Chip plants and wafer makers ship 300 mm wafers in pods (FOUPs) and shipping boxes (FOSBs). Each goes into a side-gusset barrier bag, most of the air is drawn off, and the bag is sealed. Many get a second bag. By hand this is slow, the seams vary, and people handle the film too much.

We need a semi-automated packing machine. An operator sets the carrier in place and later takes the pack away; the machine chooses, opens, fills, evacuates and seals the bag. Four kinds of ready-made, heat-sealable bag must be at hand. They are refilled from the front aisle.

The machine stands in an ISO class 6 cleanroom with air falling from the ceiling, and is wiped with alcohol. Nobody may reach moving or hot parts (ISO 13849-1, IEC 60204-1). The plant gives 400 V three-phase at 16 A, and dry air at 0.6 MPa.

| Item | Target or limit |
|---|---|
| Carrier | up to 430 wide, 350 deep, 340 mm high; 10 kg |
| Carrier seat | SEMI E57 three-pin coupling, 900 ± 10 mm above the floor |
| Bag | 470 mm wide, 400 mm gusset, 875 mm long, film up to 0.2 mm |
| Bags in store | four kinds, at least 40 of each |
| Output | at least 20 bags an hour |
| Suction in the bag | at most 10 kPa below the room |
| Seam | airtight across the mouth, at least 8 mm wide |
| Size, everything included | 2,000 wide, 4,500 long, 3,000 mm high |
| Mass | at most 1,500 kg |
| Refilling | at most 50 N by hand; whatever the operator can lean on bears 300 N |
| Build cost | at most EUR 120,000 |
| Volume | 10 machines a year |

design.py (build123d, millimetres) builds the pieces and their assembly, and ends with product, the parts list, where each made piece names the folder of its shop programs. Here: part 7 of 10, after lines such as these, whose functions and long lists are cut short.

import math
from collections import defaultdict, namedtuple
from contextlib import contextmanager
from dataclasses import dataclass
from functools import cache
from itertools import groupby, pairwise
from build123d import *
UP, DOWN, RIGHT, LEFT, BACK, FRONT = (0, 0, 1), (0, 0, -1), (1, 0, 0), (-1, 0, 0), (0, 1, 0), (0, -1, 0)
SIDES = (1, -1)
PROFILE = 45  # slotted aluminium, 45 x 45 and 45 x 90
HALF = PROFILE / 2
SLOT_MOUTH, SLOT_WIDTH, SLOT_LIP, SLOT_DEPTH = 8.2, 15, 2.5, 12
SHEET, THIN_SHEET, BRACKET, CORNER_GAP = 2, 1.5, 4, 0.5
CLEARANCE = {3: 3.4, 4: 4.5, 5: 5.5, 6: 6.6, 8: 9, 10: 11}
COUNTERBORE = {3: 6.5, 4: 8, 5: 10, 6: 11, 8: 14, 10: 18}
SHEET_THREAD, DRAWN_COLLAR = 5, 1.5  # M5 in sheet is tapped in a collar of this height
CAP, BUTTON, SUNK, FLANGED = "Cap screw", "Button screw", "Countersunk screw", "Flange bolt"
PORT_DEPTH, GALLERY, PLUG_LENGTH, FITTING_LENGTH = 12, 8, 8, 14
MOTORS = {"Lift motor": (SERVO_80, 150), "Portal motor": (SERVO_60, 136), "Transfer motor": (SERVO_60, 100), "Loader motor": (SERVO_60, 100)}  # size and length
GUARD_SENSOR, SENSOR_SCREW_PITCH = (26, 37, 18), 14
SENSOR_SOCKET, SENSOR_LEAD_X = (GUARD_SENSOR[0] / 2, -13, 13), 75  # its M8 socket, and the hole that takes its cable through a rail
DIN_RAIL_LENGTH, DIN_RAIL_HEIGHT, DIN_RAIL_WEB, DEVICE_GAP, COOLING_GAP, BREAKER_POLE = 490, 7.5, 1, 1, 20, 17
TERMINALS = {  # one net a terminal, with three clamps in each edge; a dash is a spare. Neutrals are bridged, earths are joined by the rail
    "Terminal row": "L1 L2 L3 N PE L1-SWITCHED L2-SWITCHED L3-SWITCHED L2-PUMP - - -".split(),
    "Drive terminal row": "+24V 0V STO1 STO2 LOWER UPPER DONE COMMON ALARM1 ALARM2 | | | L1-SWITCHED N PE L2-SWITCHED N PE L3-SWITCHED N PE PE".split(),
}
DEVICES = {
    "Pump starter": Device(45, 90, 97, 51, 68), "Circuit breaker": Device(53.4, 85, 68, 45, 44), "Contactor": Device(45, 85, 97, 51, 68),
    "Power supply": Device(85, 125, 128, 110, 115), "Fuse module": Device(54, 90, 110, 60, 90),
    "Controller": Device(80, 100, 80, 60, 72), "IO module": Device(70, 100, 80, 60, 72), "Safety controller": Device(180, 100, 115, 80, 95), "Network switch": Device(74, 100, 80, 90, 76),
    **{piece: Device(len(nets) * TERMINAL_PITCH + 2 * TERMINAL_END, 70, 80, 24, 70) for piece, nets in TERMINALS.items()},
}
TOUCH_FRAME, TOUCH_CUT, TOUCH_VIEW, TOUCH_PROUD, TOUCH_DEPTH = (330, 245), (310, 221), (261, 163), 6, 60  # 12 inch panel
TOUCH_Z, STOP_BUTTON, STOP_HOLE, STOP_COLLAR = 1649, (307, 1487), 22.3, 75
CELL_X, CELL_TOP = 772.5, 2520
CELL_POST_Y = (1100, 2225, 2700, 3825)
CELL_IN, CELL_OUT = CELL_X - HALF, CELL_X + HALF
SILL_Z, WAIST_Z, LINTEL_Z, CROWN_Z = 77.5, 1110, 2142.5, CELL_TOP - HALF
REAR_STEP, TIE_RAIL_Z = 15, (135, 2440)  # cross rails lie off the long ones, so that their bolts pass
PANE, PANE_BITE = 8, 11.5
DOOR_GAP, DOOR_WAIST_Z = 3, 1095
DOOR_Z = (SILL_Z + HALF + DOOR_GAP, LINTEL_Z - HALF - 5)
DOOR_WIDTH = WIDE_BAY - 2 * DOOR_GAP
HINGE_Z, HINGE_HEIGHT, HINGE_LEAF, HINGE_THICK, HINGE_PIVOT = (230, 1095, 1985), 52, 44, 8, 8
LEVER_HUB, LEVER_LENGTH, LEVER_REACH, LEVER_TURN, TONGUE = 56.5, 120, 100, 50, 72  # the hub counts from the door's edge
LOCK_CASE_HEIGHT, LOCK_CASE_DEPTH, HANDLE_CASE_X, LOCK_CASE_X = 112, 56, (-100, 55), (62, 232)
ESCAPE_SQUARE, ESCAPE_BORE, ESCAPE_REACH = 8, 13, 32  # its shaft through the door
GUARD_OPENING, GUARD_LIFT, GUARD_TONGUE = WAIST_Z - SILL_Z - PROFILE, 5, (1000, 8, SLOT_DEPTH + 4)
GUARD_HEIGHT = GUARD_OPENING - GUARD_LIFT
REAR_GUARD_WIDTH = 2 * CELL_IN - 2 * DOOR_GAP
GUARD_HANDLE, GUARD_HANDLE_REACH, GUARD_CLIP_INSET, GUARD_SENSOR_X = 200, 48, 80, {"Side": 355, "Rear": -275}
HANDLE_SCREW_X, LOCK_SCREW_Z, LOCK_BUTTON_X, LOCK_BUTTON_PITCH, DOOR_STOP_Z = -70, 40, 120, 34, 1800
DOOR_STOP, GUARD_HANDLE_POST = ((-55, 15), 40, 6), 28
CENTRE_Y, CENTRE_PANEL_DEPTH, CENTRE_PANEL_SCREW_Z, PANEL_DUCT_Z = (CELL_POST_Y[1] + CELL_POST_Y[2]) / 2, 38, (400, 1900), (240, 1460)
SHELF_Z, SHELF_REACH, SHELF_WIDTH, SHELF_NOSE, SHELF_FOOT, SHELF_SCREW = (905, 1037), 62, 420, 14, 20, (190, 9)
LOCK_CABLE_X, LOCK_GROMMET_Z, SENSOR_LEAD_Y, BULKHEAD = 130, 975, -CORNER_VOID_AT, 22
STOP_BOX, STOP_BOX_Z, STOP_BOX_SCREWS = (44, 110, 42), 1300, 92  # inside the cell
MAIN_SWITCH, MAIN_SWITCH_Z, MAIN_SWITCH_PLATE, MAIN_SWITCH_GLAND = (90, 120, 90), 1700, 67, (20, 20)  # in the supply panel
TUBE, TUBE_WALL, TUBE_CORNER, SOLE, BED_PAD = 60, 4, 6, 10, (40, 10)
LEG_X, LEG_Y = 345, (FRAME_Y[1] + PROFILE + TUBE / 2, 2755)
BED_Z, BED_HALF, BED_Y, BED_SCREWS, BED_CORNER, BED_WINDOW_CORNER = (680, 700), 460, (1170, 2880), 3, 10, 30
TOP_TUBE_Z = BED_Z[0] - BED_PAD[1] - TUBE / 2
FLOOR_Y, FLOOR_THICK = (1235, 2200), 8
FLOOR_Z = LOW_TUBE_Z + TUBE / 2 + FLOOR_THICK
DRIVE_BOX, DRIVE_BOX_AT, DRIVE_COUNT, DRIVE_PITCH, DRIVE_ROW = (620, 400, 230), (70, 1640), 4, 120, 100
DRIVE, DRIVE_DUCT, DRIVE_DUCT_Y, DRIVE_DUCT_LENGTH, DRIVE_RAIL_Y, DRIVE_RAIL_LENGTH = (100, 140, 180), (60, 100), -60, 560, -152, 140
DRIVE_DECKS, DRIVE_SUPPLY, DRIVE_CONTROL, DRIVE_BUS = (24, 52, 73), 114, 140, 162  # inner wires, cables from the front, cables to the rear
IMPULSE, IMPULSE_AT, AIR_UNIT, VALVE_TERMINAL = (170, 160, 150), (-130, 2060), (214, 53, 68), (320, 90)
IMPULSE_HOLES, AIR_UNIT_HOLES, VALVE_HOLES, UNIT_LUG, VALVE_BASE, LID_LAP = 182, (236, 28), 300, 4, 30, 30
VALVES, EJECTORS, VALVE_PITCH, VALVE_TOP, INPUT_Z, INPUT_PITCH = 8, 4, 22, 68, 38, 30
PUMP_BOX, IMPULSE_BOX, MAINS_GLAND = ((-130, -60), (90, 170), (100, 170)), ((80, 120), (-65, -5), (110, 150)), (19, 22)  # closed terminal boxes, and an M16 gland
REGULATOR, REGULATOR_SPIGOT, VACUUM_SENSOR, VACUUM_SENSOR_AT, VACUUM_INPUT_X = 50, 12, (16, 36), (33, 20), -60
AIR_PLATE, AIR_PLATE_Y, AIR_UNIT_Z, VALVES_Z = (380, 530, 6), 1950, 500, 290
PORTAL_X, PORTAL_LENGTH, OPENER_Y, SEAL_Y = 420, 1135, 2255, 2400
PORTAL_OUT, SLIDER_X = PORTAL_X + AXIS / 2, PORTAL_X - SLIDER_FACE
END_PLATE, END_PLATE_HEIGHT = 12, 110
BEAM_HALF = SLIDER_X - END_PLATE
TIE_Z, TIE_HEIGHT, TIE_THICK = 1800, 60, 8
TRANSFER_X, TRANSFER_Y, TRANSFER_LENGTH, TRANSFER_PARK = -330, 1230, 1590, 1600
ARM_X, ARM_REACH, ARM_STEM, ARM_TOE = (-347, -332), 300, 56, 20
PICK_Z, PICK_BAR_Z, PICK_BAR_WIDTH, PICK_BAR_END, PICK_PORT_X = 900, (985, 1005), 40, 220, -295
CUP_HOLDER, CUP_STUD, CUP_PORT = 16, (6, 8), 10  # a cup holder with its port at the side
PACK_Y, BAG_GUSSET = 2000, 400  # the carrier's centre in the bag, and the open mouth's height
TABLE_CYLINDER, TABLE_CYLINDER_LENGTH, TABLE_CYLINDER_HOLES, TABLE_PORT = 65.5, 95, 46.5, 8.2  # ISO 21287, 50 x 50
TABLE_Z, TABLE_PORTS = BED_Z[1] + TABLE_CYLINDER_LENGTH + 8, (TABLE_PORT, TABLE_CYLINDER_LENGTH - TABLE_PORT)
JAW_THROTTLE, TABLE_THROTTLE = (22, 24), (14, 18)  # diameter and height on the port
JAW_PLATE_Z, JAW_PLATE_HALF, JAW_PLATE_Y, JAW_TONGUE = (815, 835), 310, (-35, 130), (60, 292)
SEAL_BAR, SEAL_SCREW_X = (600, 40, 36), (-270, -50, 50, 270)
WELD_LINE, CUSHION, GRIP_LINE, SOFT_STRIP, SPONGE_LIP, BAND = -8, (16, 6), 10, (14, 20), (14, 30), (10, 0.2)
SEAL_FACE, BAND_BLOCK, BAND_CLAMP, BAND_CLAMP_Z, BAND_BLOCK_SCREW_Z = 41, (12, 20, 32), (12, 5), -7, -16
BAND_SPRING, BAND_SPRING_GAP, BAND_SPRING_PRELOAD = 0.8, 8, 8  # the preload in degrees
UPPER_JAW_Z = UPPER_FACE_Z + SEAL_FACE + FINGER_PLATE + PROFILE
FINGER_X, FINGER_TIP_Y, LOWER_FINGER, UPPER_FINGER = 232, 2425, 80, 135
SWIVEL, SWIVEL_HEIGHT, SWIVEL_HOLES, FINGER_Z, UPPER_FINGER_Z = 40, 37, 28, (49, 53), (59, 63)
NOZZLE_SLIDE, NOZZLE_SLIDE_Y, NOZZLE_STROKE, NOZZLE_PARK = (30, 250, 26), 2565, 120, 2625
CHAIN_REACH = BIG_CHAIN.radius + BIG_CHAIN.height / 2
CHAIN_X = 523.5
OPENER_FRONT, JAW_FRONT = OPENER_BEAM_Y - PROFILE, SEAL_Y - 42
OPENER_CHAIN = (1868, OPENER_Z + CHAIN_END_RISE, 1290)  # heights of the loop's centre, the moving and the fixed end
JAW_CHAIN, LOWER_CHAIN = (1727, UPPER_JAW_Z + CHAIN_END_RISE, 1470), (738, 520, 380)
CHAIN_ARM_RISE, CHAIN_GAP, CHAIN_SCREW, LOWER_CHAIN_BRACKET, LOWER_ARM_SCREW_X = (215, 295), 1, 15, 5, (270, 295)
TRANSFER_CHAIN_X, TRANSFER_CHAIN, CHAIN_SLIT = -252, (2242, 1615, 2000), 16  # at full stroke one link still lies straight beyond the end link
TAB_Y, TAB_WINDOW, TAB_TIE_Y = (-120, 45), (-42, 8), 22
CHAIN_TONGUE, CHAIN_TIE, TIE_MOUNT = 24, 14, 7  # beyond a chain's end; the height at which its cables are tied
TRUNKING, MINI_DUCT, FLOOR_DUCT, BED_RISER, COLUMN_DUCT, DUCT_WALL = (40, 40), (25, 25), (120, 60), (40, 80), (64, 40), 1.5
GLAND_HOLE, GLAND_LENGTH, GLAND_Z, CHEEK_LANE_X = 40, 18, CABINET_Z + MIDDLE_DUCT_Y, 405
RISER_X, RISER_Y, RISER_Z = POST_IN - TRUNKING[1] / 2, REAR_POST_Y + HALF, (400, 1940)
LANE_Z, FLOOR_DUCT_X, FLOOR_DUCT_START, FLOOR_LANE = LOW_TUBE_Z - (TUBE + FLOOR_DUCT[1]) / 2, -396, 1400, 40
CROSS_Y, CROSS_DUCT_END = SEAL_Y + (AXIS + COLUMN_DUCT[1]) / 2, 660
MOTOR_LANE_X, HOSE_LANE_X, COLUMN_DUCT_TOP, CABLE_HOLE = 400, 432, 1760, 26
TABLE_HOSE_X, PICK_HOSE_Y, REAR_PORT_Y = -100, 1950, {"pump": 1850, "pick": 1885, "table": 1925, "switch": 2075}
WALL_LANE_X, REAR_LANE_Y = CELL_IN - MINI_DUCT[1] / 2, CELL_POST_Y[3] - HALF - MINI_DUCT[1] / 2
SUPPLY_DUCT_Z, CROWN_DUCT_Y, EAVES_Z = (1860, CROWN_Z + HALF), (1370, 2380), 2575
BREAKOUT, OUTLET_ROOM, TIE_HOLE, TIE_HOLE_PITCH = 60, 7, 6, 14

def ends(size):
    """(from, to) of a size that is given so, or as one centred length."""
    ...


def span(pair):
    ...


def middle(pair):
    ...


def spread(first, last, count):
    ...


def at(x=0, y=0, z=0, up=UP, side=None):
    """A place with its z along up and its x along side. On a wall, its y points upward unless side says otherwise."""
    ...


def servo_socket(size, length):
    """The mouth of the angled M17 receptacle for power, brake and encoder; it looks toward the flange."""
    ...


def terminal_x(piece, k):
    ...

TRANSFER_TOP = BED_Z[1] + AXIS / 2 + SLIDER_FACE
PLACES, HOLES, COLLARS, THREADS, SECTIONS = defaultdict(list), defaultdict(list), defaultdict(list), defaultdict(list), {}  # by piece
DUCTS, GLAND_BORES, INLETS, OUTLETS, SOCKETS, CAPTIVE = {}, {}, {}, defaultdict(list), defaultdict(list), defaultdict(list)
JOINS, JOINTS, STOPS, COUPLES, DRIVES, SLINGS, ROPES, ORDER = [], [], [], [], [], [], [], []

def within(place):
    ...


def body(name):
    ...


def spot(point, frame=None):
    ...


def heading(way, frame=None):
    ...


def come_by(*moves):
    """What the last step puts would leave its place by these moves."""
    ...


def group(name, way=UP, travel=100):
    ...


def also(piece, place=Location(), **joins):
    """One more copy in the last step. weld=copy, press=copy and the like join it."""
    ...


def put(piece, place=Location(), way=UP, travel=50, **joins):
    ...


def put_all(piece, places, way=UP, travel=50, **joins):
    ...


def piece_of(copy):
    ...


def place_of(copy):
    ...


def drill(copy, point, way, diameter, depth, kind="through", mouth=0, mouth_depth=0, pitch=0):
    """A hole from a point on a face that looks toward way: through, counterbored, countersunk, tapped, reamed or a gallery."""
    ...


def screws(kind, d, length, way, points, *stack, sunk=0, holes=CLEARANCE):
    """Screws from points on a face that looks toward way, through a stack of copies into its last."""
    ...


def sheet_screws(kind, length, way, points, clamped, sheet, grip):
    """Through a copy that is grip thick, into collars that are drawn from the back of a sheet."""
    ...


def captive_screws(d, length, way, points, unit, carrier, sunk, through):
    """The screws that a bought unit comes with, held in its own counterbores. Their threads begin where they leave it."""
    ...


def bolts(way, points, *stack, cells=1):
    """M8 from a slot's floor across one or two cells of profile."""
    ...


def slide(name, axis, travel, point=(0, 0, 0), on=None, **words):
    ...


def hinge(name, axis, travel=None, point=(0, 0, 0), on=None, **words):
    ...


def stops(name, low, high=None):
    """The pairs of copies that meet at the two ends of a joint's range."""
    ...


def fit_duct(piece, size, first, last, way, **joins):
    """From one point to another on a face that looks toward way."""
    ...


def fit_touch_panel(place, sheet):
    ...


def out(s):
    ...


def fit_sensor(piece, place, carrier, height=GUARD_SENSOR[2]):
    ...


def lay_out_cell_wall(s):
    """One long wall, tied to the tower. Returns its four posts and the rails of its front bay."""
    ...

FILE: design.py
def fit_guards(kind, width, place, rails):
    """A lower and an upper framed guard between three rails; the place is the middle of the waist rail's outer face.
    Each stands on a tongue in the rail below, and is screwed to the rail above at both corners."""
    for k, level in enumerate(("lower", "upper")):
        rise, stile_x, rail_y = (k - 0.5) * (GUARD_OPENING + PROFILE) - GUARD_LIFT / 2, width / 2 - HALF, GUARD_HEIGHT / 2 - HALF
        above = rail_y + GUARD_LIFT + PROFILE
        with within(place * at(y=rise)):
            put("Guard tongue", at(0, -GUARD_HEIGHT / 2 - SLOT_DEPTH, -HALF, BACK), [(0, SLOT_DEPTH + 1, 0), (0, 0, 100)], glue=rails[k])
            with group(f"{level} {kind.lower()} guard", [(0, GUARD_LIFT - 0.5, 0), (0, 0, 100)]):
                put(f"{kind} guard pane", at(z=-HALF - PANE / 2))
                bars = {s: put(f"{kind} guard rail", at(s * (HALF - stile_x), s * rail_y, -HALF, out(s), UP), (0, s, 0)) for s in SIDES}
                for s in SIDES:
                    stile = put("Guard stile", at(s * stile_x, -s * GUARD_HEIGHT / 2, -HALF, (0, s, 0), UP), out(s))
                    for a in SIDES:
                        bolts(out(s), [(s * width / 2, a * rail_y, -HALF)], stile, bars[a])
                    if k:
                        top = GUARD_HANDLE_REACH + GUARD_HANDLE_POST / 2
                        screws(CAP, 6, 30, UP, [(s * stile_x, y, top) for y in ends(GUARD_HANDLE)], put("Guard handle", at(s * stile_x)), stile, sunk=top - 10)
            for x in ends(width - 2 * GUARD_CLIP_INSET):
                clip = put("Guard clip", at(x, (rail_y + above) / 2))
                for carrier, y in ((bars[1], rail_y), (rails[k + 1], above)):
                    screws(CAP, 8, 25, UP, [(x, y, BRACKET)], clip, carrier)
            for piece, carrier, y in (("Guard sensor target", bars[1], rail_y), ("Guard sensor", rails[k + 1], above)):
                fit_sensor(piece, at(GUARD_SENSOR_X[kind], y), carrier)
                for x in ends(SENSOR_SCREW_PITCH):  # the plain shanks pass the skin that closes the slot
                    drill(carrier, (GUARD_SENSOR_X[kind] + x, y, 0), UP, CLEARANCE[4], 2 * SLOT_LIP)
            drill(rails[k + 1], (GUARD_SENSOR_X[kind] + SENSOR_LEAD_X, above + SENSOR_LEAD_Y, 0), UP, CLEARANCE[8], PROFILE)  # for the sensor's lead


def fit_door(name, e, hinge_post, lock_post):
    """A door of the right wall; it reaches from its hinges to the rear if e is 1, to the front if e is -1."""
    along, lever_name = (0, e, 0), name.replace("door", "lever")
    post_y, lock_y = (CELL_POST_Y[0], CELL_POST_Y[1]) if e > 0 else (CELL_POST_Y[3], CELL_POST_Y[2])
    edges = (post_y + e * (HALF + DOOR_GAP), lock_y - e * (HALF + DOOR_GAP))
    pivot = (CELL_OUT + HINGE_PIVOT, post_y + e * (HALF + DOOR_GAP / 2))
    hub = at(CELL_OUT, edges[1] - e * LEVER_HUB, DOOR_WAIST_Z, RIGHT, along)
    rail_z, rail_y, centre = (DOOR_Z[0] + HALF, DOOR_Z[1] - HALF), min(edges) + PROFILE, middle(edges)
    stop = put("Door stop", at(CELL_IN, lock_y, DOOR_STOP_Z, LEFT, along), LEFT)
    screws(CAP, 8, 25, LEFT, [(CELL_IN - DOOR_STOP[2], lock_y, DOOR_STOP_Z)], stop, lock_post)
    with hinge(name, (0, 0, -e), [0, 180], (*pivot, DOOR_WAIST_Z), after={lever_name: LEVER_TURN}), group(name, RIGHT, 250):
        waist = put("Door waist rail", at(CELL_X, edges[0] + e * PROFILE, DOOR_WAIST_Z, along, RIGHT))
        rails = {}
        for piece, z, a in zip(("Lower door pane", "Upper door pane"), rail_z, (-1, 1)):
            put(piece, at(CELL_X - PANE / 2, centre, (z + DOOR_WAIST_Z + a * HALF) / 2, RIGHT), (0, 0, a))
            rails[z] = put("Door rail", at(CELL_X, rail_y, z, BACK), (0, 0, a))
        rails.update({DOOR_WAIST_Z + z: waist for z in ends(PROFILE)})
        stiles = []
        for piece, y, a in zip(("Hinge stile", "Lock stile"), edges, (-e, e)):
            stiles.append(put(piece, at(CELL_X, y - a * HALF, DOOR_Z[0]), (0, a, 0)))
            for z, rail in rails.items():
                bolts((0, a, 0), [(CELL_X, y, z)], stiles[-1], rail)
        with within(hub):
            case = put("Front handle case" if e > 0 else "Rear handle case")
            also("Handle face", at(z=LOCK_CASE_DEPTH))
            with hinge(lever_name, (0, 0, e), [0, LEVER_TURN], holds_by=[f"Door lever-{len(PLACES['Door lever']) + 1}", case]):
                stops(lever_name, [also("Door lever"), case])
            drill(waist, (0, 0, 0), UP, ESCAPE_BORE, PROFILE)
            release = put("Escape release", at(z=-PROFILE, up=DOWN), DOWN, 100)
            with body(lever_name):
                also("Escape lever", at(z=-PROFILE, up=DOWN))
            screws(CAP, 6, 100, DOWN, [(HANDLE_SCREW_X, y, -2 * PROFILE) for y in ends(PROFILE)], release, waist, case, sunk=7)
    for z in HINGE_Z:
        with within(at(*pivot, z, RIGHT, along)):
            fixed = put("Post leaf")
            with body(name):
                leaf = also("Door leaf")
                screws(SUNK, 8, 30, UP, [(HALF + DOOR_GAP / 2, 0, 0)], leaf, stiles[0])
            screws(SUNK, 8, 30, UP, [(-HALF - DOOR_GAP / 2, 0, 0)], fixed, hinge_post)
    stops(name, [stiles[1], stop], [leaf, fixed])
    with within(hub):
        post_x = LEVER_HUB + DOOR_GAP + HALF
        lock = put("Guard lock", way=RIGHT, travel=15)
        if e < 0:
            for k, piece in enumerate(("Request button", "Reset button", "Start button")):
                also(piece, at(LOCK_BUTTON_X, (k - 1) * LOCK_BUTTON_PITCH, LOCK_CASE_DEPTH))
        screws(CAP, 6, 45, DOWN, [(post_x, a * LOCK_SCREW_Z, -PROFILE) for a in SIDES], lock_post, lock, sunk=SLOT_DEPTH)
        come_by((0, 0, -110), (PROFILE, 0, 0), (0, e * (CELL_TOP - DOOR_WAIST_Z + 100), 0))  # over the wall

def lay_out_cell():
    posts, front_rails = {}, {}
    for s in SIDES:
        posts[s], front_rails[s] = lay_out_cell_wall(s)
    with within(at(CELL_IN - STOP_BOX[2], CELL_POST_Y[2], STOP_BOX_Z, LEFT)):  # beside the loading place
        box = put("Stop box")
        with slide("cell stop button", DOWN, [0, 5], holds_by=["Stop box head-1", box]):
            stops("cell stop button", [also("Stop box head"), box])
        captive_screws(5, 45, UP, [(0, y, 0) for y in ends(STOP_BOX_SCREWS)], box, posts[1][2], sunk=17, through=STOP_BOX[2])
    heights = [z + REAR_STEP for z in (SILL_Z, WAIST_Z, LINTEL_Z)] + [CROWN_Z - REAR_STEP]
    rails = put_all("Cell rear rail", [at(-CELL_IN, CELL_POST_Y[3], z, RIGHT) for z in heights[:3]], BACK)
    put("Rear top pane", at(0, CELL_POST_Y[3] - PANE / 2, middle(heights[2:]), BACK), UP, 400)
    rails.append(put("Cell rear rail", at(-CELL_IN, CELL_POST_Y[3], heights[3], RIGHT), UP, 70))
    for s in SIDES:
        for rail, z in zip(rails, heights):
            bolts(out(s), [(s * CELL_OUT, CELL_POST_Y[3], z)], posts[s][3], rail)
    fit_guards("Side", DOOR_WIDTH, at(-CELL_OUT, middle(CELL_POST_Y[:2]), WAIST_Z, LEFT), front_rails[-1])
    fit_guards("Rear", REAR_GUARD_WIDTH, at(0, CELL_POST_Y[3] + HALF, heights[1], BACK), rails)
    fit_touch_panel(at(CELL_OUT, CENTRE_Y, TOUCH_Z, RIGHT), "Operator panel-1")
    put_all("Grommet", [at(CELL_OUT - SHEET, CENTRE_Y + s * LOCK_CABLE_X, LOCK_GROMMET_Z, LEFT) for s in (-1, 1)], LEFT, snap="Operator panel-1")
    with within(at(-CELL_OUT, CENTRE_Y, AIR_UNIT_Z, LEFT)):
        put("Air bulkhead")
        put("Bulkhead nut", at(z=-SHEET), DOWN)
    with within(at(-CELL_OUT, CENTRE_Y, MAIN_SWITCH_Z, LEFT)):
        case = put("Main switch", way=[(0, 0, -100), (0, CELL_TOP, 0)])
        put("Main switch plate")
        with hinge("main switch", UP, [0, 90], holds_by=["Main switch handle-1", case]):
            put("Main switch handle")
    fit_duct("Supply duct", TRUNKING, *[(-CELL_IN, CENTRE_Y, z) for z in SUPPLY_DUCT_Z], RIGHT, glue=["Short rail-4", "Crown rail-2"])
    fit_duct("Crown duct", MINI_DUCT, *[(-CELL_IN, y, CROWN_Z) for y in CROWN_DUCT_Y], RIGHT, glue="Crown rail-2")
    rear, corner = CELL_POST_Y[3] - HALF, WALL_LANE_X - DOOR_GAP
    fit_duct("Panel duct", TRUNKING, *[(CELL_OUT - SHEET, CENTRE_Y, z) for z in PANEL_DUCT_Z], LEFT, glue="Operator panel-1")
    fit_duct("Post duct", MINI_DUCT, *[(-CELL_IN, CELL_POST_Y[0], z) for z in (WAIST_Z + HALF, RISER_Z[1] - 2 * PROFILE)], RIGHT, glue=posts[-1][0])
    come_by((10, 0, 0), (0, 100, 0), (0, 0, CELL_TOP - WAIST_Z + 200))
    fit_duct("Sill duct", MINI_DUCT, *[(CELL_IN, y, SILL_Z) for y in (CROSS_Y + 2 * FLOOR_LANE, rear - PROFILE)], LEFT, glue=posts[1][2])
    fit_duct("Corner duct", MINI_DUCT, *[(corner, rear, z) for z in heights[:3:2]], FRONT, glue=rails[:3])
    for level, rail, z in zip(("Waist", "Lintel"), rails[1:], heights[1:]):
        fit_duct(f"{level} duct", MINI_DUCT, *[(x, rear, z - 10) for x in (HALF - GUARD_SENSOR_X["Rear"] - SENSOR_LEAD_X, corner - MINI_DUCT[0] / 2)], FRONT, glue=rail)
    fit_door("front door", 1, posts[1][0], posts[1][1])
    fit_door("rear door", -1, posts[1][3], posts[1][2])


def cover_lock_cables():
    with within(at(CELL_OUT, CENTRE_Y, SHELF_Z[0], RIGHT)):
        shelf = put("Lock shelf", at(y=span(SHELF_Z), up=BACK, side=RIGHT), travel=150)
        sheet_screws(BUTTON, 8, UP, [(k * SHELF_SCREW[0], SHELF_SCREW[1], SHEET) for k in (-1, 0, 1)], shelf, "Operator panel-1", SHEET)
        drill("Panel duct-1", (0, SHELF_SCREW[1], -SHEET), UP, COUNTERBORE[SHEET_THREAD], DUCT_WALL)


# ---------------------------------------------------------------- Wiring: lines, ends, holds and their ways

Line = namedtuple("Line", "kind d nets mm2 amps", defaults=("", 0, 0))  # the nets stand in the order of the pins; a dash is a free pin
Run = namedtuple("Run", "first points last loop", defaults=(None,))  # loop: the centre of a drag chain's bend
Harness = namedtuple("Harness", "words lines runs")
HARNESSES, TAKEN = [], defaultdict(int)

MAINS_INLET, MAINS, DRIVE_MAINS = (Line("cable", 11, f"L1{stage} L2{stage} L3{stage} N PE", 2.5, 8) for stage in ("-INLET", "", "-SWITCHED"))
PUMP_SUPPLY, IMPULSE_SUPPLY = Line("cable", 7.5, "L2-PUMP N PE", 1.5, 2), Line("cable", 7.5, "L3-SWITCHED N PE", 1.5, 3)
LOGIC_SUPPLY, PANEL_SUPPLY = Line("cable", 6, "+24V 0V", 1, 4), Line("cable", 5.5, "+24V 0V", 0.75, 0.6)
SAFE_PAIRS = Line("cable", 5.5, "A1 A2 B1 B2", 0.5, 0.1)
TORQUE_OFF, DRIVE_LOGIC = Line("cable", 5, "STO1 STO2", 0.5, 0.1), Line("cable", 6.5, "+24V 0V STO1 STO2", 1, 4)
HEAT_CALL, HEAT_ALARM = Line("cable", 5.5, "LOWER UPPER DONE COMMON", 0.5, 0.1), Line("cable", 5, "ALARM1 ALARM2", 0.5, 0.1)
SERVO = Line("screened servo cable", 8.5, "U V W PE BRAKE+ BRAKE- DATA+ DATA-", 0.75, 3)
SENSOR, SAFE_SENSOR = Line("cable", 4, "+24V - 0V OUT", 0.25, 0.1), Line("cable", 4.5, "+24V OSSD1 0V OSSD2", 0.25, 0.1)
END_SWITCH, HATCH_LOCK_LINE = Line("flex cable", 3, "+24V HOME 0V OUT", 0.14, 0.05), Line("cable", 5, "+24V OSSD1 0V OSSD2 UNLOCK", 0.25, 0.3)
IONISER, DUMP_VALVE = Line("cable", 4.5, "+24V ON 0V ALARM", 0.25, 0.25), Line("cable", 4.5, "TEST VENTED 0V COIL", 0.25, 0.1)
VALVE_LINK, VALVE_POWER = Line("cable", 4.5, "+24V - 0V LINK", 0.34, 0.5), Line("cable", 4.5, "+24V-SAFE - 0V-SAFE", 0.34, 1.2)
PACK_LIFT_LINE = Line("flex cable", 5, "+24V-SAFE COVER 0V-SAFE CARRY DONE", 0.34, 0.8)
COLUMN = Line("cable", 5, "BLUE GREEN AMBER RED HORN - 0V", 0.25, 0.3)
LOCK = Line("cable", 5, "LOCK +24V REQUEST OSSD1 OSSD2 RESET 0V START", 0.14, 0.5)
ETHERNET, USB = Line("Cat6", 6), Line("USB cable", 4, amps=0.4)
HOSE = {d: Line(f"PU hose {d}x{bore}", d) for d, bore in ((4, 2.5), (6, 4), (8, 5.5), (12, 8))}
WIRE_D = {0.75: 2.3, 1.5: 3, 2.5: 3.7, 4: 4.2, 6: 4.8}
HEATER = Line("silicone wire", 5.5, "HEAT", 6, 15)  # 57 A for 2 s in 30
BAND_SENSE = Line("silicone wire", WIRE_D[0.75], "HEAT", 0.75, 0.01)  # the voltage at a band's ends, which gives its temperature
MAINS_COLOURS = {"L1": "brown", "L2": "black", "L3": "grey", "N": "blue", "PE": "green-yellow", "U": "brown", "V": "black", "W": "grey", "HEAT": "black"}
CONTROL_COLOURS = {**MAINS_COLOURS, "+24V": "red", "0V": "white"}, ("violet", "pink", "orange", "yellow")  # by net, and for signals: 24 V shares none with the mains
CORDSET_COLOURS, CORDSET_MM2 = ({"+24V": "brown", "0V": "blue"}, ("black", "white", "grey", "pink", "red", "violet")), 0.34  # of sensor cables
SIGNAL_AMPS = 0.3
PLUG_REACH = {"M5": 24, "M8": 30, "M12": 40, "M17": 52, "RJ45": 22, "USB-A": 24, "pluggable": 10, "ferrule": 5, "ring": 11}
SOCKET_LENGTH, FITTING_WALL, DRESSED_SHARE, SMALL_PLUG = 8, 2, 0.56, "pluggable 3.81"


@dataclass(eq=False)
class Node:
    """An end, a hold or a breakout. A tie's bundle lies on a face that looks toward off."""

    name: str
    at: Vector
    way: Vector
    words: dict
    off: tuple = (0, 0, 0)
    bundle: float = 0

    @property
    def start(self):
        """Where the free length starts."""
        return self.at + self.way * PLUG_REACH.get(self.words.get("by", "tie").split()[0], 0) + Vector(self.off) * (self.bundle / 2)

    def ahead(self, run):
        return tuple(self.start + self.way * run)

    def moved(self, x=None, y=None, z=None):
        return tuple(old if new is None else new for old, new in zip(self.at, (x, y, z)))


@contextmanager
def harness(name):
    """It is laid after the last step that is put before it ends."""
    HARNESSES.append(Harness({"name": name}, [], []))
    yield
    HARNESSES[-1].words["after"] = ORDER[-1]["put"][-1]


def wires(nets, mm2, amps):
    return Line("wire", WIRE_D[mm2], nets, mm2, amps)


def end(copy, by, point, way, row=None, **words):
    """On that copy, in its piece's coordinates."""
    place, size = place_of(copy), by.split()[0]
    if size in ("M5", "M8", "M12", "M17"):
        SOCKETS[piece_of(copy)].append((point, way, int(size[1:]), SOCKET_LENGTH))
        point = Vector(point) + Vector(way) * SOCKET_LENGTH
    if size in PLUG_REACH and size not in ("ring", "USB-A"):  # put on once the cable is drawn in and cut to length
        words.update(fitted_in_place=True, keyed="marker sleeve")
    if row:
        words["row"] = heading(row, place)
    lug = (words["row"], WIRE_D[6]) if size == "ring" else ()
    return Node(copy, Vector(spot(point, place)), Vector(heading(way, place)), {"on": copy, "by": by, "out": heading(way, place), **words}, *lug)


def fittings(copy, point, way, d, count=1, row=RIGHT):
    """A row of push-in fittings on a bought unit, for hoses of that diameter."""
    size = d + 2 * FITTING_WALL
    for k in range(count):
        SOCKETS[piece_of(copy)].append((tuple(Vector(point) + Vector(row) * ((k - (count - 1) / 2) * (size + 0.5))), way, size, FITTING_LENGTH))
    return end(copy, "fitting", Vector(point) + Vector(way) * FITTING_LENGTH, way, *[row][: count - 1], pitch=size + 0.5)


def fitting_of(piece):
    return end(INLETS[piece], "fitting", (0, 0, FITTING_LENGTH), UP)


def own_lead(copy, point, way, boss):
    """A cable that ends inside a bought unit's terminal box, and is gripped by a gland of that diameter and length."""
    SOCKETS[piece_of(copy)].append((point, way, *boss))
    return end(copy, "lead", Vector(point) + Vector(way) * boss[1], way)


def next_free(key, width):
    """The middle of the next free stretch of a row of terminals or ports."""
    TAKEN[key] += width
    return TAKEN[key] - width / 2


def plug_for(line, by="ferrule"):
    return {ETHERNET: "RJ45", USB: "USB-A"}.get(line, by if by == "ferrule" else f"{by} {len(line.nets.split())}")


def row_clamps(copy, edge, deck, line):
    """Each core goes to the next terminal of its own net."""
    piece, points, k = piece_of(copy), [], -1
    nets = TERMINALS[piece]
    for net in line.nets.split():
        k = (2 * nets).index(net, k % len(nets)) % len(nets)
        points.append(Vector(terminal_x(piece, k), edge * DEVICES[piece].height / 2, deck))
    pins = {str(pin): spot(point, place_of(copy)) for pin, point in enumerate(points, 1)}
    return end(copy, "ferrule", sum(points, Vector()) / len(points), (0, edge, 0), RIGHT, pins=pins)


def terminals(copy, edge, deck, line):
    """The next free terminals in the upper (1) or lower (-1) edge of a device on a rail."""
    if piece_of(copy) in TERMINALS:
        return row_clamps(copy, edge, deck, line)
    device = DEVICES[piece_of(copy)]
    pitch = BREAKER_POLE if piece_of(copy) == "Circuit breaker" else 5 if line.mm2 > 1 else 3.5
    width = 18 if line == ETHERNET else pitch * len(line.nets.split())
    x = next_free((copy, edge, deck), width) + 2 - device.width / 2
    return end(copy, plug_for(line), (x, edge * device.height / 2, deck), (0, edge, 0), RIGHT, pitch=pitch)


def drive_plug(number, x, deck, line, by="pluggable 5.08"):
    return end(f"Servo drive-{number}", plug_for(line, by), (x, -DRIVE[1] / 2, deck), FRONT, RIGHT)


def panel_plug(number, x, line):
    return end(f"Touch panel-{number}", plug_for(line, "pluggable 5.08"), (x, 0.5 - TOUCH_CUT[1] / 2, -SHEET - TRUNKING[1] / 2), FRONT, RIGHT)


def motor_plug(copy):
    return end(copy, "M17 9", servo_socket(*MOTORS[piece_of(copy)]), UP)


def earth_ring(number, way):
    return end(f"Earth stud-{number}", "ring M6", (0, 0, 1.5), heading(way, place_of(f"Earth stud-{number}").inverse()), UP)


def gland(copy, depth=GLAND_LENGTH / 3):
    return Node(copy, Vector(spot((0, 0, depth), place_of(copy))), Vector(heading(UP, place_of(copy))), {"by": copy})


def tie(copy, point, along, off):
    return Node(f"tie on {copy}", Vector(point), Vector(along), {"tie": copy}, off)


def mouth(point, along):
    """Where a bundle branches, or enters a duct and its wrap ends."""
    return Node("breakout", Vector(point), Vector(along), {})


def tie_mount(carrier, point, along, off):
    """In a profile's slot."""
    mount = put("Slot tie mount", at(*point, off, along), off, 20, snap=carrier)
    return tie(mount, Vector(point) + Vector(off) * TIE_MOUNT, along, off)


def tie_holes(copy, point, along, off):
    """The tie passes through two holes in a plate."""
    for side in ends(TIE_HOLE_PITCH):
        drill(copy, tuple(Vector(point) + Vector(along).cross(Vector(off)) * side), off, TIE_HOLE, span(BED_Z))
    return tie(copy, point, along, off)


def shared_outlet(piece, point, size):
    """One opening in a duct's base, level with that point, for cables that rise free from it."""
    x, y, _ = spot(point, place_of(f"{piece}-1").inverse())
    OUTLETS[piece].append([(x - size[0] / 2, x + size[0] / 2), (y - size[1] / 2, y + size[1] / 2), (0, DUCT_WALL)])


def connect(line, first, last, count=1):
    HARNESSES[-1].lines.extend([(line, first, last)] * count)
    return last


def lay(start, *way):
    """Runs from an end or hold along points, holds and a last end. A list is a branch: it leaves a little before its first point."""
    points = []
    for item in way:
        if isinstance(item, tuple):
            points.append(Vector(item))
            continue
        node = item
        if isinstance(item, list):
            ahead = Vector(item[0]) - (points[-1] if points else start.start)
            if any(start.off) and not points:
                ahead = start.way * ahead.dot(start.way)
            lead = min(BREAKOUT, ahead.length * (0.5 if points else 0.75))
            node = start if not points and ahead.length < 2 * BREAKOUT else mouth(Vector(item[0]) - ahead.normalized() * lead, ahead.normalized())
        if node is not start:
            HARNESSES[-1].runs.append(Run(start, points, node))
        start, points = node, []
        if isinstance(item, list):
            lay(start, *item)


def through_chain(chain, first, last):
    HARNESSES[-1].runs.append(Run(first, [], last, place_of(chain).position))
    return last


def fan(hold, inner_ends, bundled=40):
    """From a gland or mouth, each line lies by itself in the duct behind it, as far as its end."""
    root = mouth(hold.ahead(-bundled), hold.way) if hold.words else hold
    lay(hold, root)
    for node, aside in zip(sorted(inner_ends, key=lambda node: (hold.at - node.at).dot(hold.way)), spread(0, 12, len(inner_ends))):
        lay(root, tuple(hold.at + hold.way * (node.at - hold.at).dot(hold.way) - node.way * aside), node)


def link(name, line, first, last, lane_z):
    """Between two ends that look up or down, by a level lane."""
    with harness(name):
        lay(first, first.moved(z=lane_z), last.moved(z=lane_z), connect(line, first, last))


def runs_between(runs, first, last):
    """The numbers of the runs that lead from one end to another."""
    if first is last:
        return []
    for k, run in runs.items():
        if first in (run.first, run.last):
            rest = runs_between({n: other for n, other in runs.items() if n != k}, run.last if run.first is first else run.first, last)
            if rest is not None:
                return [k, *rest]


def bent(points, radius):
    """A line through these points with its corners rounded, in steps of 5 at most."""
    curve = [points[0]]
    for k, (a, b, c) in enumerate(zip(points, points[1:], points[2:])):
        cut = min(radius, (a - b).length / (2 if k else 1), (c - b).length / (2 if c is not points[-1] else 1))
        enter, leave = (a - b).normalized() * cut, (c - b).normalized() * cut
        curve += [b + enter * (1 - t) ** 2 + leave * t**2 for t in spread(0, 1, 7)]
    curve = [tuple(point) for point in (*curve, points[-1])]
    return [point for a, b in pairwise(curve) for point in zip(*[spread(*pair, 2 + int(math.dist(a, b) / 5)) for pair in zip(a, b)])]


def lengths(path):
    return [math.dist(a, b) for a, b in pairwise(path)]


def pass_duct(piece, path, radius):
    """Opens the duct's walls where the path crosses them, and returns the length that lies inside."""
    (length, width, height), own = DUCTS[piece], place_of(f"{piece}-1")
    origin, axes = tuple(own.position), [heading(axis, own) for axis in (RIGHT, BACK, UP)]
    points = [[sum((p - o) * a for p, o, a in zip(point, origin, axis)) for axis in axes] for point in path]
    room = (ends(math.inf), ends(width - 2 * DUCT_WALL), (DUCT_WALL, height - DUCT_WALL))

    def opening(low, high, inside):
        """With room round the bundle, but not into a wall that it doesn't cross."""
        below, above = round(low - OUTLET_ROOM), round(high + OUTLET_ROOM)
        return (below if low < inside[0] else max(below, inside[0]), above if high > inside[1] else min(above, inside[1]))

    def depth(point):
        return min(width / 2 - abs(point[1]), height / 2 - abs(point[2] - height / 2)) if -radius < point[0] < length + radius else -math.inf

    for in_wall, stretch in groupby(points, lambda point: -radius < depth(point) < radius + DUCT_WALL):
        if in_wall:
            OUTLETS[piece].append([opening(min(values) - radius, max(values) + radius, inside) for values, inside in zip(zip(*stretch), room)])
    return sum(step for step, point in zip(lengths(path), points) if depth(point) > 0 and 0 < point[0] < length)


def line_entries(line, first, last):
    """Its single wires, and its cables."""
    supplies, signals = CORDSET_COLOURS if line.mm2 <= CORDSET_MM2 else CONTROL_COLOURS
    spare, cores = iter(signals), []
    for pin, net in enumerate(line.nets.split(), 1):
        source = net.split("-")[0]
        amps = 0 if net == "PE" else line.amps if source in supplies else min(line.amps, SIGNAL_AMPS)
        shared = source in supplies or any(piece_of(node.words.get("on", "")) in TERMINALS for node in (first, last)) or line == DRIVE_LOGIC
        if net != "-":
            cores.append([net if shared else f"{last.name} {net}", str(pin), str(pin), supplies.get(source) or next(spare), amps])
    if line.kind.endswith("wire"):
        return [[net, f"{first.name}.{pin}", f"{last.name}.{pin}", f"{line.mm2} mm2 {line.kind.removesuffix('wire')}{colour}", amps] for net, pin, _, colour, amps in cores], []
    cable = {"kind": f"{len(cores)}x{line.mm2} {line.kind}" if cores else line.kind, "d": line.d, "from": first.name, "to": last.name}
    return [], [{**cable, "cores": cores} if cores else {**cable, "amps": line.amps}]


def bundle(sizes):
    return sum(sizes) if len(sizes) < 3 else 1.2 * math.hypot(*sizes)


def run_entry(run, sizes, single_wires):
    """In a chain, dressed in a duct, or free with its cut length."""
    first, last, radius = run.first, run.last, bundle(sizes) / 2
    if run.loop is not None:
        across = (last.start - first.start).cross(first.way).length
        return {"via": [first.name, round(sum((run.loop - node.start).dot(node.way) for node in (first, last)) + math.pi * across / 2), last.name], "chain": True}
    path = bent([first.start, *run.points, last.start], 5 * max(sizes) + radius)
    length, points = sum(lengths(path)), [spot(point) for point in run.points]
    share, duct = max((pass_duct(piece, path, radius) / length, piece) for piece in DUCTS)
    if share > DRESSED_SHARE or share and single_wires:
        return {"via": [first.name, *points, last.name], "dressed": True, **({"in": f"{duct}-1"} if share > DRESSED_SHARE else {})}
    return {"via": [first.name, math.ceil(length), *points, last.name], **({"cover": "spiral"} if len(sizes) > 3 else {})}


def finish_harness(each):
    """Works out the bundles, cut lengths and wraps, and fits the glands and the ducts' outlets to them."""
    data, sizes, jacketed = {**each.words, "ends": {}, "holds": {}, "wires": [], "cables": []}, defaultdict(list), defaultdict(bool)
    meeting = defaultdict(list)
    for k, run in enumerate(each.runs):
        meeting[run.first].append(k)
        meeting[run.last].append(k)
    for k, node in enumerate(meeting, 1):
        node.name += f" #{k}"
    for line, first, last in each.lines:
        singles, cables = line_entries(line, first, last)
        data["wires"] += singles
        data["cables"] += cables
        for k in runs_between(dict(enumerate(each.runs)), first, last):
            sizes[k] += [line.d] * len(singles + cables)
            jacketed[k] |= bool(cables)
    for node, runs in meeting.items():
        node.bundle = bundle(sorted(size for k in runs for size in sizes[k])[:: 1 if "out" in node.words else 2])
        if "out" in node.words:
            data["ends"][node.name] = {**node.words, "at": spot(node.at)}
        else:
            data["holds"][node.name] = {**node.words, "at": spot(node.start), "along": heading(node.way)}
            if "by" in node.words:
                GLAND_BORES[piece_of(node.words["by"])] = round(node.bundle + 0.5)
    data["runs"] = [run_entry(run, sizes[k], not jacketed[k]) for k, run in enumerate(each.runs)]
    for node, runs in meeting.items():
        before, after = data["runs"][runs[0]], data["runs"][runs[-1]]
        if not node.words and len(runs) == 2 and before.get("cover") == after.get("cover"):
            after["cover"] = "ties" if after.get("dressed") else "sleeve"
    return data



DRIVE_LANE_Z = FLOOR_Z + DRIVE_BOX[1] / 2 + DRIVE_DUCT_Y
AXIS_PLUG_X = (-24, 24)


def wire_drive_box():
    """Each drive has a plug for the mains, and a pair of another size for 24 V and safe torque off, which loop from drive to drive."""
    def clamps(level, line):
        return terminals("Drive terminal row-1", 1, DRIVE_DECKS[level] - DIN_RAIL_HEIGHT, line)

    def feed(name, line, first, last, z):
        with harness(name):
            lay(first, first.moved(z=z), last.moved(x=first.at.X, z=z), last.moved(z=z), connect(line, first, last))

    for k, (phase, level) in enumerate((("L1", 0), ("L1", 2), ("L2", 0), ("L2", 2)), 1):
        line = wires(f"{phase}-SWITCHED N PE", 1.5, 4)
        feed(f"Drive {k} supply", line, clamps(level, line), drive_plug(k, AXIS_PLUG_X[1], DRIVE_SUPPLY, line), DRIVE_LANE_Z + 12 * (k - 2.5))
    logic = [drive_plug(k + 1, x, DRIVE_CONTROL, DRIVE_LOGIC, SMALL_PLUG) for k in range(DRIVE_COUNT) for x in AXIS_PLUG_X]
    link("Drive 1 logic", DRIVE_LOGIC, clamps(0, DRIVE_LOGIC), logic[0], DRIVE_LANE_Z + 12)
    for k in range(1, DRIVE_COUNT):
        first, last = (drive_plug(k + n, x, DRIVE_BUS, ETHERNET) for n, x in enumerate(AXIS_PLUG_X[::-1]))
        link(f"Drive bus {k}", ETHERNET, first, last, first.at.Z - 65)
        link(f"Drive {k + 1} logic", DRIVE_LOGIC, *logic[2 * k - 1 : 2 * k + 1], first.at.Z - 50)
    with harness("Drive box earth"):
        line, stud = wires("PE", 4, 0), earth_ring(2, UP)
        first = clamps(0, line)
        lay(first, first.moved(z=DRIVE_LANE_Z - 24), stud.moved(x=first.at.X, z=DRIVE_LANE_Z - 24), connect(line, first, stud))


def wire_motors():
    outlet, inner, deck = gland("Motor gland-1"), [], DRIVE_DECKS[2]

    def fed(line, first, last):
        inner.append(first)
        return connect(line, first, last)

    def motor(copy, drive, axis):
        return fed(SERVO, drive_plug(drive, AXIS_PLUG_X[axis], deck, SERVO), motor_plug(copy))

    with harness("Station motors"):
        z = middle(IMPULSE_BOX[2])
        unit = {IMPULSE_SUPPLY: own_lead("Impulse unit-1", (IMPULSE_BOX[0][1], middle(IMPULSE_BOX[1]), z), RIGHT, MAINS_GLAND)}
        unit.update({line: end("Impulse unit-1", plug_for(line, SMALL_PLUG), (IMPULSE[0] / 2, y, z), RIGHT, BACK) for line, y in ((HEAT_CALL, 20), (HEAT_ALARM, 45))})
        supply, *signals = (fed(line, terminals("Drive terminal row-1", 1, deck - DIN_RAIL_HEIGHT, line), last) for line, last in unit.items())
        floor, lie = tie_holes("Service floor-1", outlet.moved(y=FLOOR_Y[1] - 20, z=FLOOR_Z), BACK, UP), FLOOR_Z + 12.5
        lay(outlet, *[[outlet.moved(y=node.at.Y), node] for node in (supply, *signals)], outlet.moved(y=supply.at.Y), floor.moved(y=floor.at.Y - 80, z=lie), floor)
        sides = []
        for s, feed in ((1, motor("Loader motor-1", 2, 1)), (-1, motor("Transfer motor-1", 2, 0))):
            x, number = s * MOTOR_LANE_X, (3 - s) // 2
            opener, jaw = motor(f"Portal motor-{number}", 3, number - 1), motor(f"Portal motor-{number + 2}", 4, number - 1)
            if s > 0:
                _, y, z = feed.ahead(55)
                bed = [(x, y, BED_Z[1] + 30), tie_holes("Bed-1", (LEG_X - TUBE, y, BED_Z[1]), LEFT, UP), (200, y, BED_Z[1] + 5), (100, y, z), feed.ahead(55)]
            else:
                bed = [(x, CROSS_Y + 80, BED_Z[1] + 60), (x, CROSS_Y + 170, BED_Z[1] + 5), tie_holes("Bed-1", (x, CROSS_Y + 220, BED_Z[1]), BACK, UP), (x, CROSS_Y + 270, BED_Z[1] + 5), feed.ahead(30)]
            sides.append([
                floor.moved(y=CROSS_Y - 200, z=lie), floor.moved(y=CROSS_Y - 130, z=LANE_Z), floor.moved(y=CROSS_Y - FLOOR_LANE / 2, z=LANE_Z),
                mouth((s * 250, CROSS_Y - FLOOR_LANE / 2, LANE_Z), out(s)), (x, CROSS_Y, LANE_Z), mouth((x, CROSS_Y, TOP_TUBE_Z), UP),
                [(x, CROSS_Y, BED_Z[1] + 60), *bed, feed],
                mouth((x, CROSS_Y, COLUMN_DUCT_TOP - 40), UP),
                [(x, CROSS_Y, TIE_Z), jaw.ahead(30), jaw], (x, CROSS_Y, TIE_Z), (opener.at.X, CROSS_Y, opener.ahead(52)[2]), opener.ahead(52), opener,
            ])
        lay(floor, sides[0], *sides[1])
        fan(outlet, inner)


def valve(d, count=1):
    """The next free ports in the valve terminal's underside."""
    x = VALVE_TERMINAL[0] / 2 - 12 - next_free("valves", count * (d + 2 * FITTING_WALL + 0.5) + 2)
    return fittings("Valve terminal-1", (x, -VALVE_TERMINAL[1] / 2, VALVE_BASE / 2), FRONT, d, count)


def rear_valve(name, d, count=1):
    return fittings("Valve terminal-1", (AIR_PLATE_Y - REAR_PORT_Y[name], 0, 0), DOWN, d, count)


def end_switch(copy, point, way):
    """An actuator's switch for both ends of its stroke, on the next free input of the valve terminal."""
    x = VALVE_HOLES / 2 - next_free("inputs", INPUT_PITCH)
    return connect(END_SWITCH, end("Valve terminal-1", "M8 4", (x, -VALVE_TERMINAL[1] / 2, INPUT_Z), FRONT), end(copy, "M5 4", point, way))


def pipe_bed():
    with harness("Pump hose"):
        first, last = fittings("Vacuum regulator-1", (0, -REGULATOR / 2, REGULATOR / 2), FRONT, 12), rear_valve("pump", 12)
        lay(first, first.moved(y=last.at.Y), last.moved(x=first.at.X), connect(HOSE[12], first, last))
    first = end("Valve terminal-1", "M8 4", (VACUUM_INPUT_X, VALVE_TERMINAL[1] / 2, VALVE_BASE / 2), BACK)
    link("Vacuum sensor lead", SENSOR, first, end("Vacuum sensor-1", "M8 4", (0, VACUUM_SENSOR[0] / 2 - 1, VACUUM_SENSOR[1] - 8), BACK), first.ahead(25)[2])
    with harness("Table hoses"):
        first = rear_valve("table", 6, 2)
        low, high = (connect(HOSE[6], first, fittings("Table cylinder-1", (0, TABLE_CYLINDER / 2 + TABLE_THROTTLE[1], z), BACK, 6)) for z in TABLE_PORTS)
        x, under = first.ahead(BREAKOUT + 20)[0], BED_Z[0] - 6
        hold = tie_holes("Bed-1", (TABLE_HOSE_X - 110, PACK_Y, BED_Z[0]), RIGHT, DOWN)
        lay(first, first.moved(x=x), hold.moved(x=x, z=under), hold, [hold.moved(x=TABLE_HOSE_X - 70, z=under), (TABLE_HOSE_X, PACK_Y, under - 25), low.moved(x=TABLE_HOSE_X), low],
            hold.moved(x=TABLE_HOSE_X - 70, z=under), (TABLE_HOSE_X - 5, PACK_Y, under - 20), high.moved(x=TABLE_HOSE_X - 5), high)
    with harness("Table switch"):
        first = end("Valve terminal-1", "M8 4", (AIR_PLATE_Y - REAR_PORT_Y["switch"], 0, 0), DOWN)
        last = end("Table cylinder-1", "M5 4", (TABLE_CYLINDER / 2, 0, middle(TABLE_PORTS)), RIGHT)
        x, under = first.ahead(BREAKOUT)[0], BED_Z[0] - 8
        holds = [tie_holes("Bed-1", (along, first.at.Y, BED_Z[0]), RIGHT, DOWN) for along in (TABLE_HOSE_X - 110, TABLE_HOSE_X + 25)]
        lay(first, first.moved(x=x), first.moved(x=x, z=under), *holds, (-30, first.at.Y, under - 20), (0, last.ahead(20)[1], under - 20), last.ahead(20), connect(END_SWITCH, first, last))
    with harness("Pick hose"):
        first, last, x, top = rear_valve("pick", 6), fitting_of("Pick bar"), ARM_X[0] - 3, TRANSFER_TOP + BRACKET
        fixed = tie("Transfer chain-1", (TRANSFER_CHAIN_X, TRANSFER_CHAIN[2] - CHAIN_TIE, BED_Z[1] + TIE_MOUNT), BACK, UP)
        along = tie_holes("Transfer chain tab-1", (TRANSFER_CHAIN_X, TRANSFER_PARK + TAB_WINDOW[0] - 15, top), FRONT, UP)
        across = tie_holes("Transfer chain tab-1", (-JAW_PLATE_HALF - 5, TRANSFER_PARK + TAB_Y[0] + 17, top), LEFT, UP)  # low enough to pass under the lower jaw
        stem = tie_holes("Transfer arm-1", (ARM_X[0], TRANSFER_PARK, PICK_Z + 30), UP, LEFT)
        reach = tie("Transfer arm-1", (ARM_X[0], TRANSFER_PARK - ARM_REACH / 2, PICK_BAR_Z[1]), FRONT, LEFT)
        lay(first, first.moved(x=TRANSFER_CHAIN_X), fixed.moved(y=PICK_HOSE_Y, z=TOP_TUBE_Z - TUBE), fixed.moved(y=PICK_HOSE_Y, z=fixed.at.Z + 3), fixed)
        moving = through_chain("Transfer chain-1", fixed, tie("Transfer end link-1", (TRANSFER_CHAIN_X, TRANSFER_PARK + TAB_TIE_Y, TRANSFER_TOP - TIE_MOUNT), BACK, DOWN))
        lay(moving, (TRANSFER_CHAIN_X, TRANSFER_PARK + TAB_WINDOW[1] - 8, moving.at.Z - 3), along.moved(y=TRANSFER_PARK + TAB_WINDOW[0] + 8, z=top + 3), along)
        lay(
            along, along.moved(y=across.at.Y, z=top + 3), across, across.moved(x=x - 5, z=top + 3), stem.moved(x=x, z=stem.at.Z - 40), stem,
            stem.moved(x=x, z=reach.at.Z), reach, (x, reach.at.Y - 40, reach.at.Z), last.moved(x=x, y=last.at.Y + 30, z=last.ahead(40)[2]), last.ahead(40), connect(HOSE[6], first, last),
        )

def jaw_lines(number):
    """By side: the ends of a jaw's heater band, and the ports and the switch of each of its two swivel actuators."""
    x = SEAL_BAR[0] / 2 + BAND_BLOCK[0] + BAND_SPRING_GAP + BAND_SPRING + BAND[1]
    rings = [end(f"Heater band-{number}", "ring M4", (s * x, 0, BAND_CLAMP_Z), BACK, out(s)) for s in SIDES]
    actuators, source = [f"Swivel actuator-{2 * number - k}" for k in (0, 1)], valve(4, 4)
    swivels = [connect(HOSE[4], source, fittings(copy, (-SWIVEL / 2, 0, SWIVEL_HEIGHT / 2), LEFT, 4, 2, BACK), 2) for copy in actuators]
    switches = [end_switch(copy, (-SWIVEL / 2, 0, SWIVEL_HEIGHT - 6), LEFT) for copy in actuators]
    for ring in rings:
        for line, z in ((HEATER, 40), (BAND_SENSE, 60)):
            connect(line, end("Impulse unit-1", "ferrule", (next_free(line, 20) - 40, IMPULSE[1] / 2, z), BACK), ring)
    return [{round(math.copysign(1, node.at.X)): node for node in nodes} for nodes in (rings, swivels, switches)]


def ends_on(copy):
    """Those at which lines of this harness start."""
    return list(dict.fromkeys(first for _, first, _ in HARNESSES[-1].lines if first.words["on"] == copy))


def pipe_lower_jaw(rings, swivels, switches, stroke, suction):
    """From the chain's fixed end, which it returns."""
    face, top, lane = SEAL_Y + JAW_PLATE_Y[1], JAW_PLATE_Z[1], SEAL_Y + SEAL_BAR[1] / 2 + 11
    fixed = tie("Chain end link-3", (CHAIN_X, LEG_Y[1] - TUBE / 2 - LOWER_CHAIN_BRACKET - TIE_MOUNT, LOWER_CHAIN[2] - CHAIN_TIE), UP, FRONT)
    moving = through_chain("Lower jaw chain-1", fixed, tie("Lower jaw chain-1", (CHAIN_X, face + BRACKET + TIE_MOUNT, LOWER_CHAIN[1] - CHAIN_TIE), UP, BACK))
    y, z, low = face - 9.6, middle(JAW_PLATE_Z) - 10, moving.at.Z - 55
    slide_ports = connect(HOSE[4], stroke, fittings("Nozzle cylinder-1", (NOZZLE_SLIDE[0] / 2, -80, 13), RIGHT, 4, 2, BACK), 2)
    slide_switch = end_switch("Nozzle cylinder-1", (NOZZLE_SLIDE[0] / 2, -60, 13), RIGHT)
    nozzle = connect(HOSE[8], suction, fitting_of("Nozzle block"))
    loop_x, loop_y = 125, nozzle.ahead(70)[1]
    right, fork, left = (400, y, z), (loop_x + 60, lane + 25, top + 8), (-JAW_PLATE_HALF + 15, lane + 10, top + 5.5)
    lay(
        moving, (CHAIN_X, face + 20, low), (CHAIN_X, face - 75, low), (CHAIN_X, face - 75, low + 100), (CHAIN_X, y, low + 200),
        tie_holes("Lower chain arm-1", (CHAIN_X, face, low + 260), UP, FRONT), (CHAIN_X, y, z), tie("Lower chain arm-1", (PORTAL_OUT, face, z), LEFT, FRONT),
        *[[right, nodes[1].ahead(BREAKOUT), nodes[1]] for nodes in (rings, swivels, switches)],
        right, (345, lane + 55, top + 11), (305, lane + 25, top + 8), tie_holes("Jaw plate-1", (FINGER_X + 20, lane + 25, top), LEFT, UP),
        *[[fork, node.ahead(70), node] for node in (slide_ports, slide_switch)],
        [fork, (loop_x, lane + 25, top + 5), tie_holes("Jaw plate-1", (loop_x, face - 15, top), BACK, UP), (loop_x, loop_y, top + 20), nozzle.moved(y=loop_y), nozzle],
        fork, (loop_x, lane, top + 5.5), tie_holes("Jaw plate-1", (0, lane - 1, top), LEFT, UP), (-loop_x, lane, top + 5.5), tie_holes("Jaw plate-1", (-FINGER_X, lane + 10, top), LEFT, UP),
        *[[left, nodes[-1].ahead(run), nodes[-1]] for nodes, run in ((rings, 35), (switches, 22))], left, swivels[-1].ahead(30), swivels[-1],
    )
    return fixed


def standing_chain_ties(chain, link, heights, front):
    fixed = tie(chain, (CHAIN_X, front + CHAIN_GAP + 2 * CHAIN_REACH - TIE_MOUNT, heights[2] - CHAIN_TIE), UP, FRONT)
    return fixed, through_chain(chain, fixed, tie(link, (CHAIN_X, front + TIE_MOUNT, heights[1] - CHAIN_TIE), UP, BACK))


def pipe_upper_jaw(rings, swivels, switches, vacuum):
    fixed, moving = standing_chain_ties("Upper jaw chain-1", "Chain end link-2", JAW_CHAIN, JAW_FRONT)
    face, top, lane, z = JAW_FRONT - BRACKET, UPPER_JAW_Z - PROFILE, SEAL_Y + HALF + 30, moving.at.Z - 65
    x, lie = SLIDER_X - END_PLATE / 2 - 25, top + 5.5
    right, left = (JAW_PLATE_HALF - 10, lane, top + 40), (-JAW_PLATE_HALF + 15, lane, lie)
    cups = [connect(HOSE[4], vacuum, fittings(f"Lip cup-{k}", (CUP_HOLDER / 2, 0, -CUP_PORT), RIGHT, 4)) for k in (1, 2)]
    ties = [tie_holes("Finger plate-1", (s * FINGER_X, lane, top), LEFT, UP) for s in SIDES]
    lay(
        moving, (CHAIN_X, JAW_FRONT + 14, z + 20), (PORTAL_OUT + 15, face - 12, z), (x - 8, face - 10, z), tie("Chain arm-2", (x, face, z - 45), DOWN, LEFT),
        (x - 8, face, z - 90), (JAW_PLATE_HALF - 10, lane, z - 90),
        [right, rings[1].moved(y=lane), rings[1]], *[[right, nodes[1].ahead(run), nodes[1]] for nodes, run in ((swivels, 35), (switches, 30))],
        (JAW_PLATE_HALF - 10, lane, lie), ties[0],
        *[[(cup.at.X + 50, lane, lie), (cup.at.X + 50, lane + 70, lie), cup.moved(y=lane + 70), cup] for cup in cups], ties[1],
        [left, rings[-1].moved(y=lane), rings[-1]], [left, switches[-1].ahead(30), switches[-1]], left, swivels[-1].ahead(35), swivels[-1],
    )
    return fixed


def pipe_opener(source):
    fixed, moving = standing_chain_ties("Opener chain-1", "Chain end link-1", OPENER_CHAIN, OPENER_FRONT)
    last, z = connect(HOSE[8], source, fitting_of("Suction plate")), moving.at.Z - 90
    lay(moving, (CHAIN_X, OPENER_FRONT + 11, z), tie_holes("Chain arm-1", (BEAM_HALF, OPENER_FRONT, z), LEFT, BACK), (JAW_PLATE_HALF - 20, OPENER_FRONT + 4, z), last.moved(z=z), last)
    return fixed
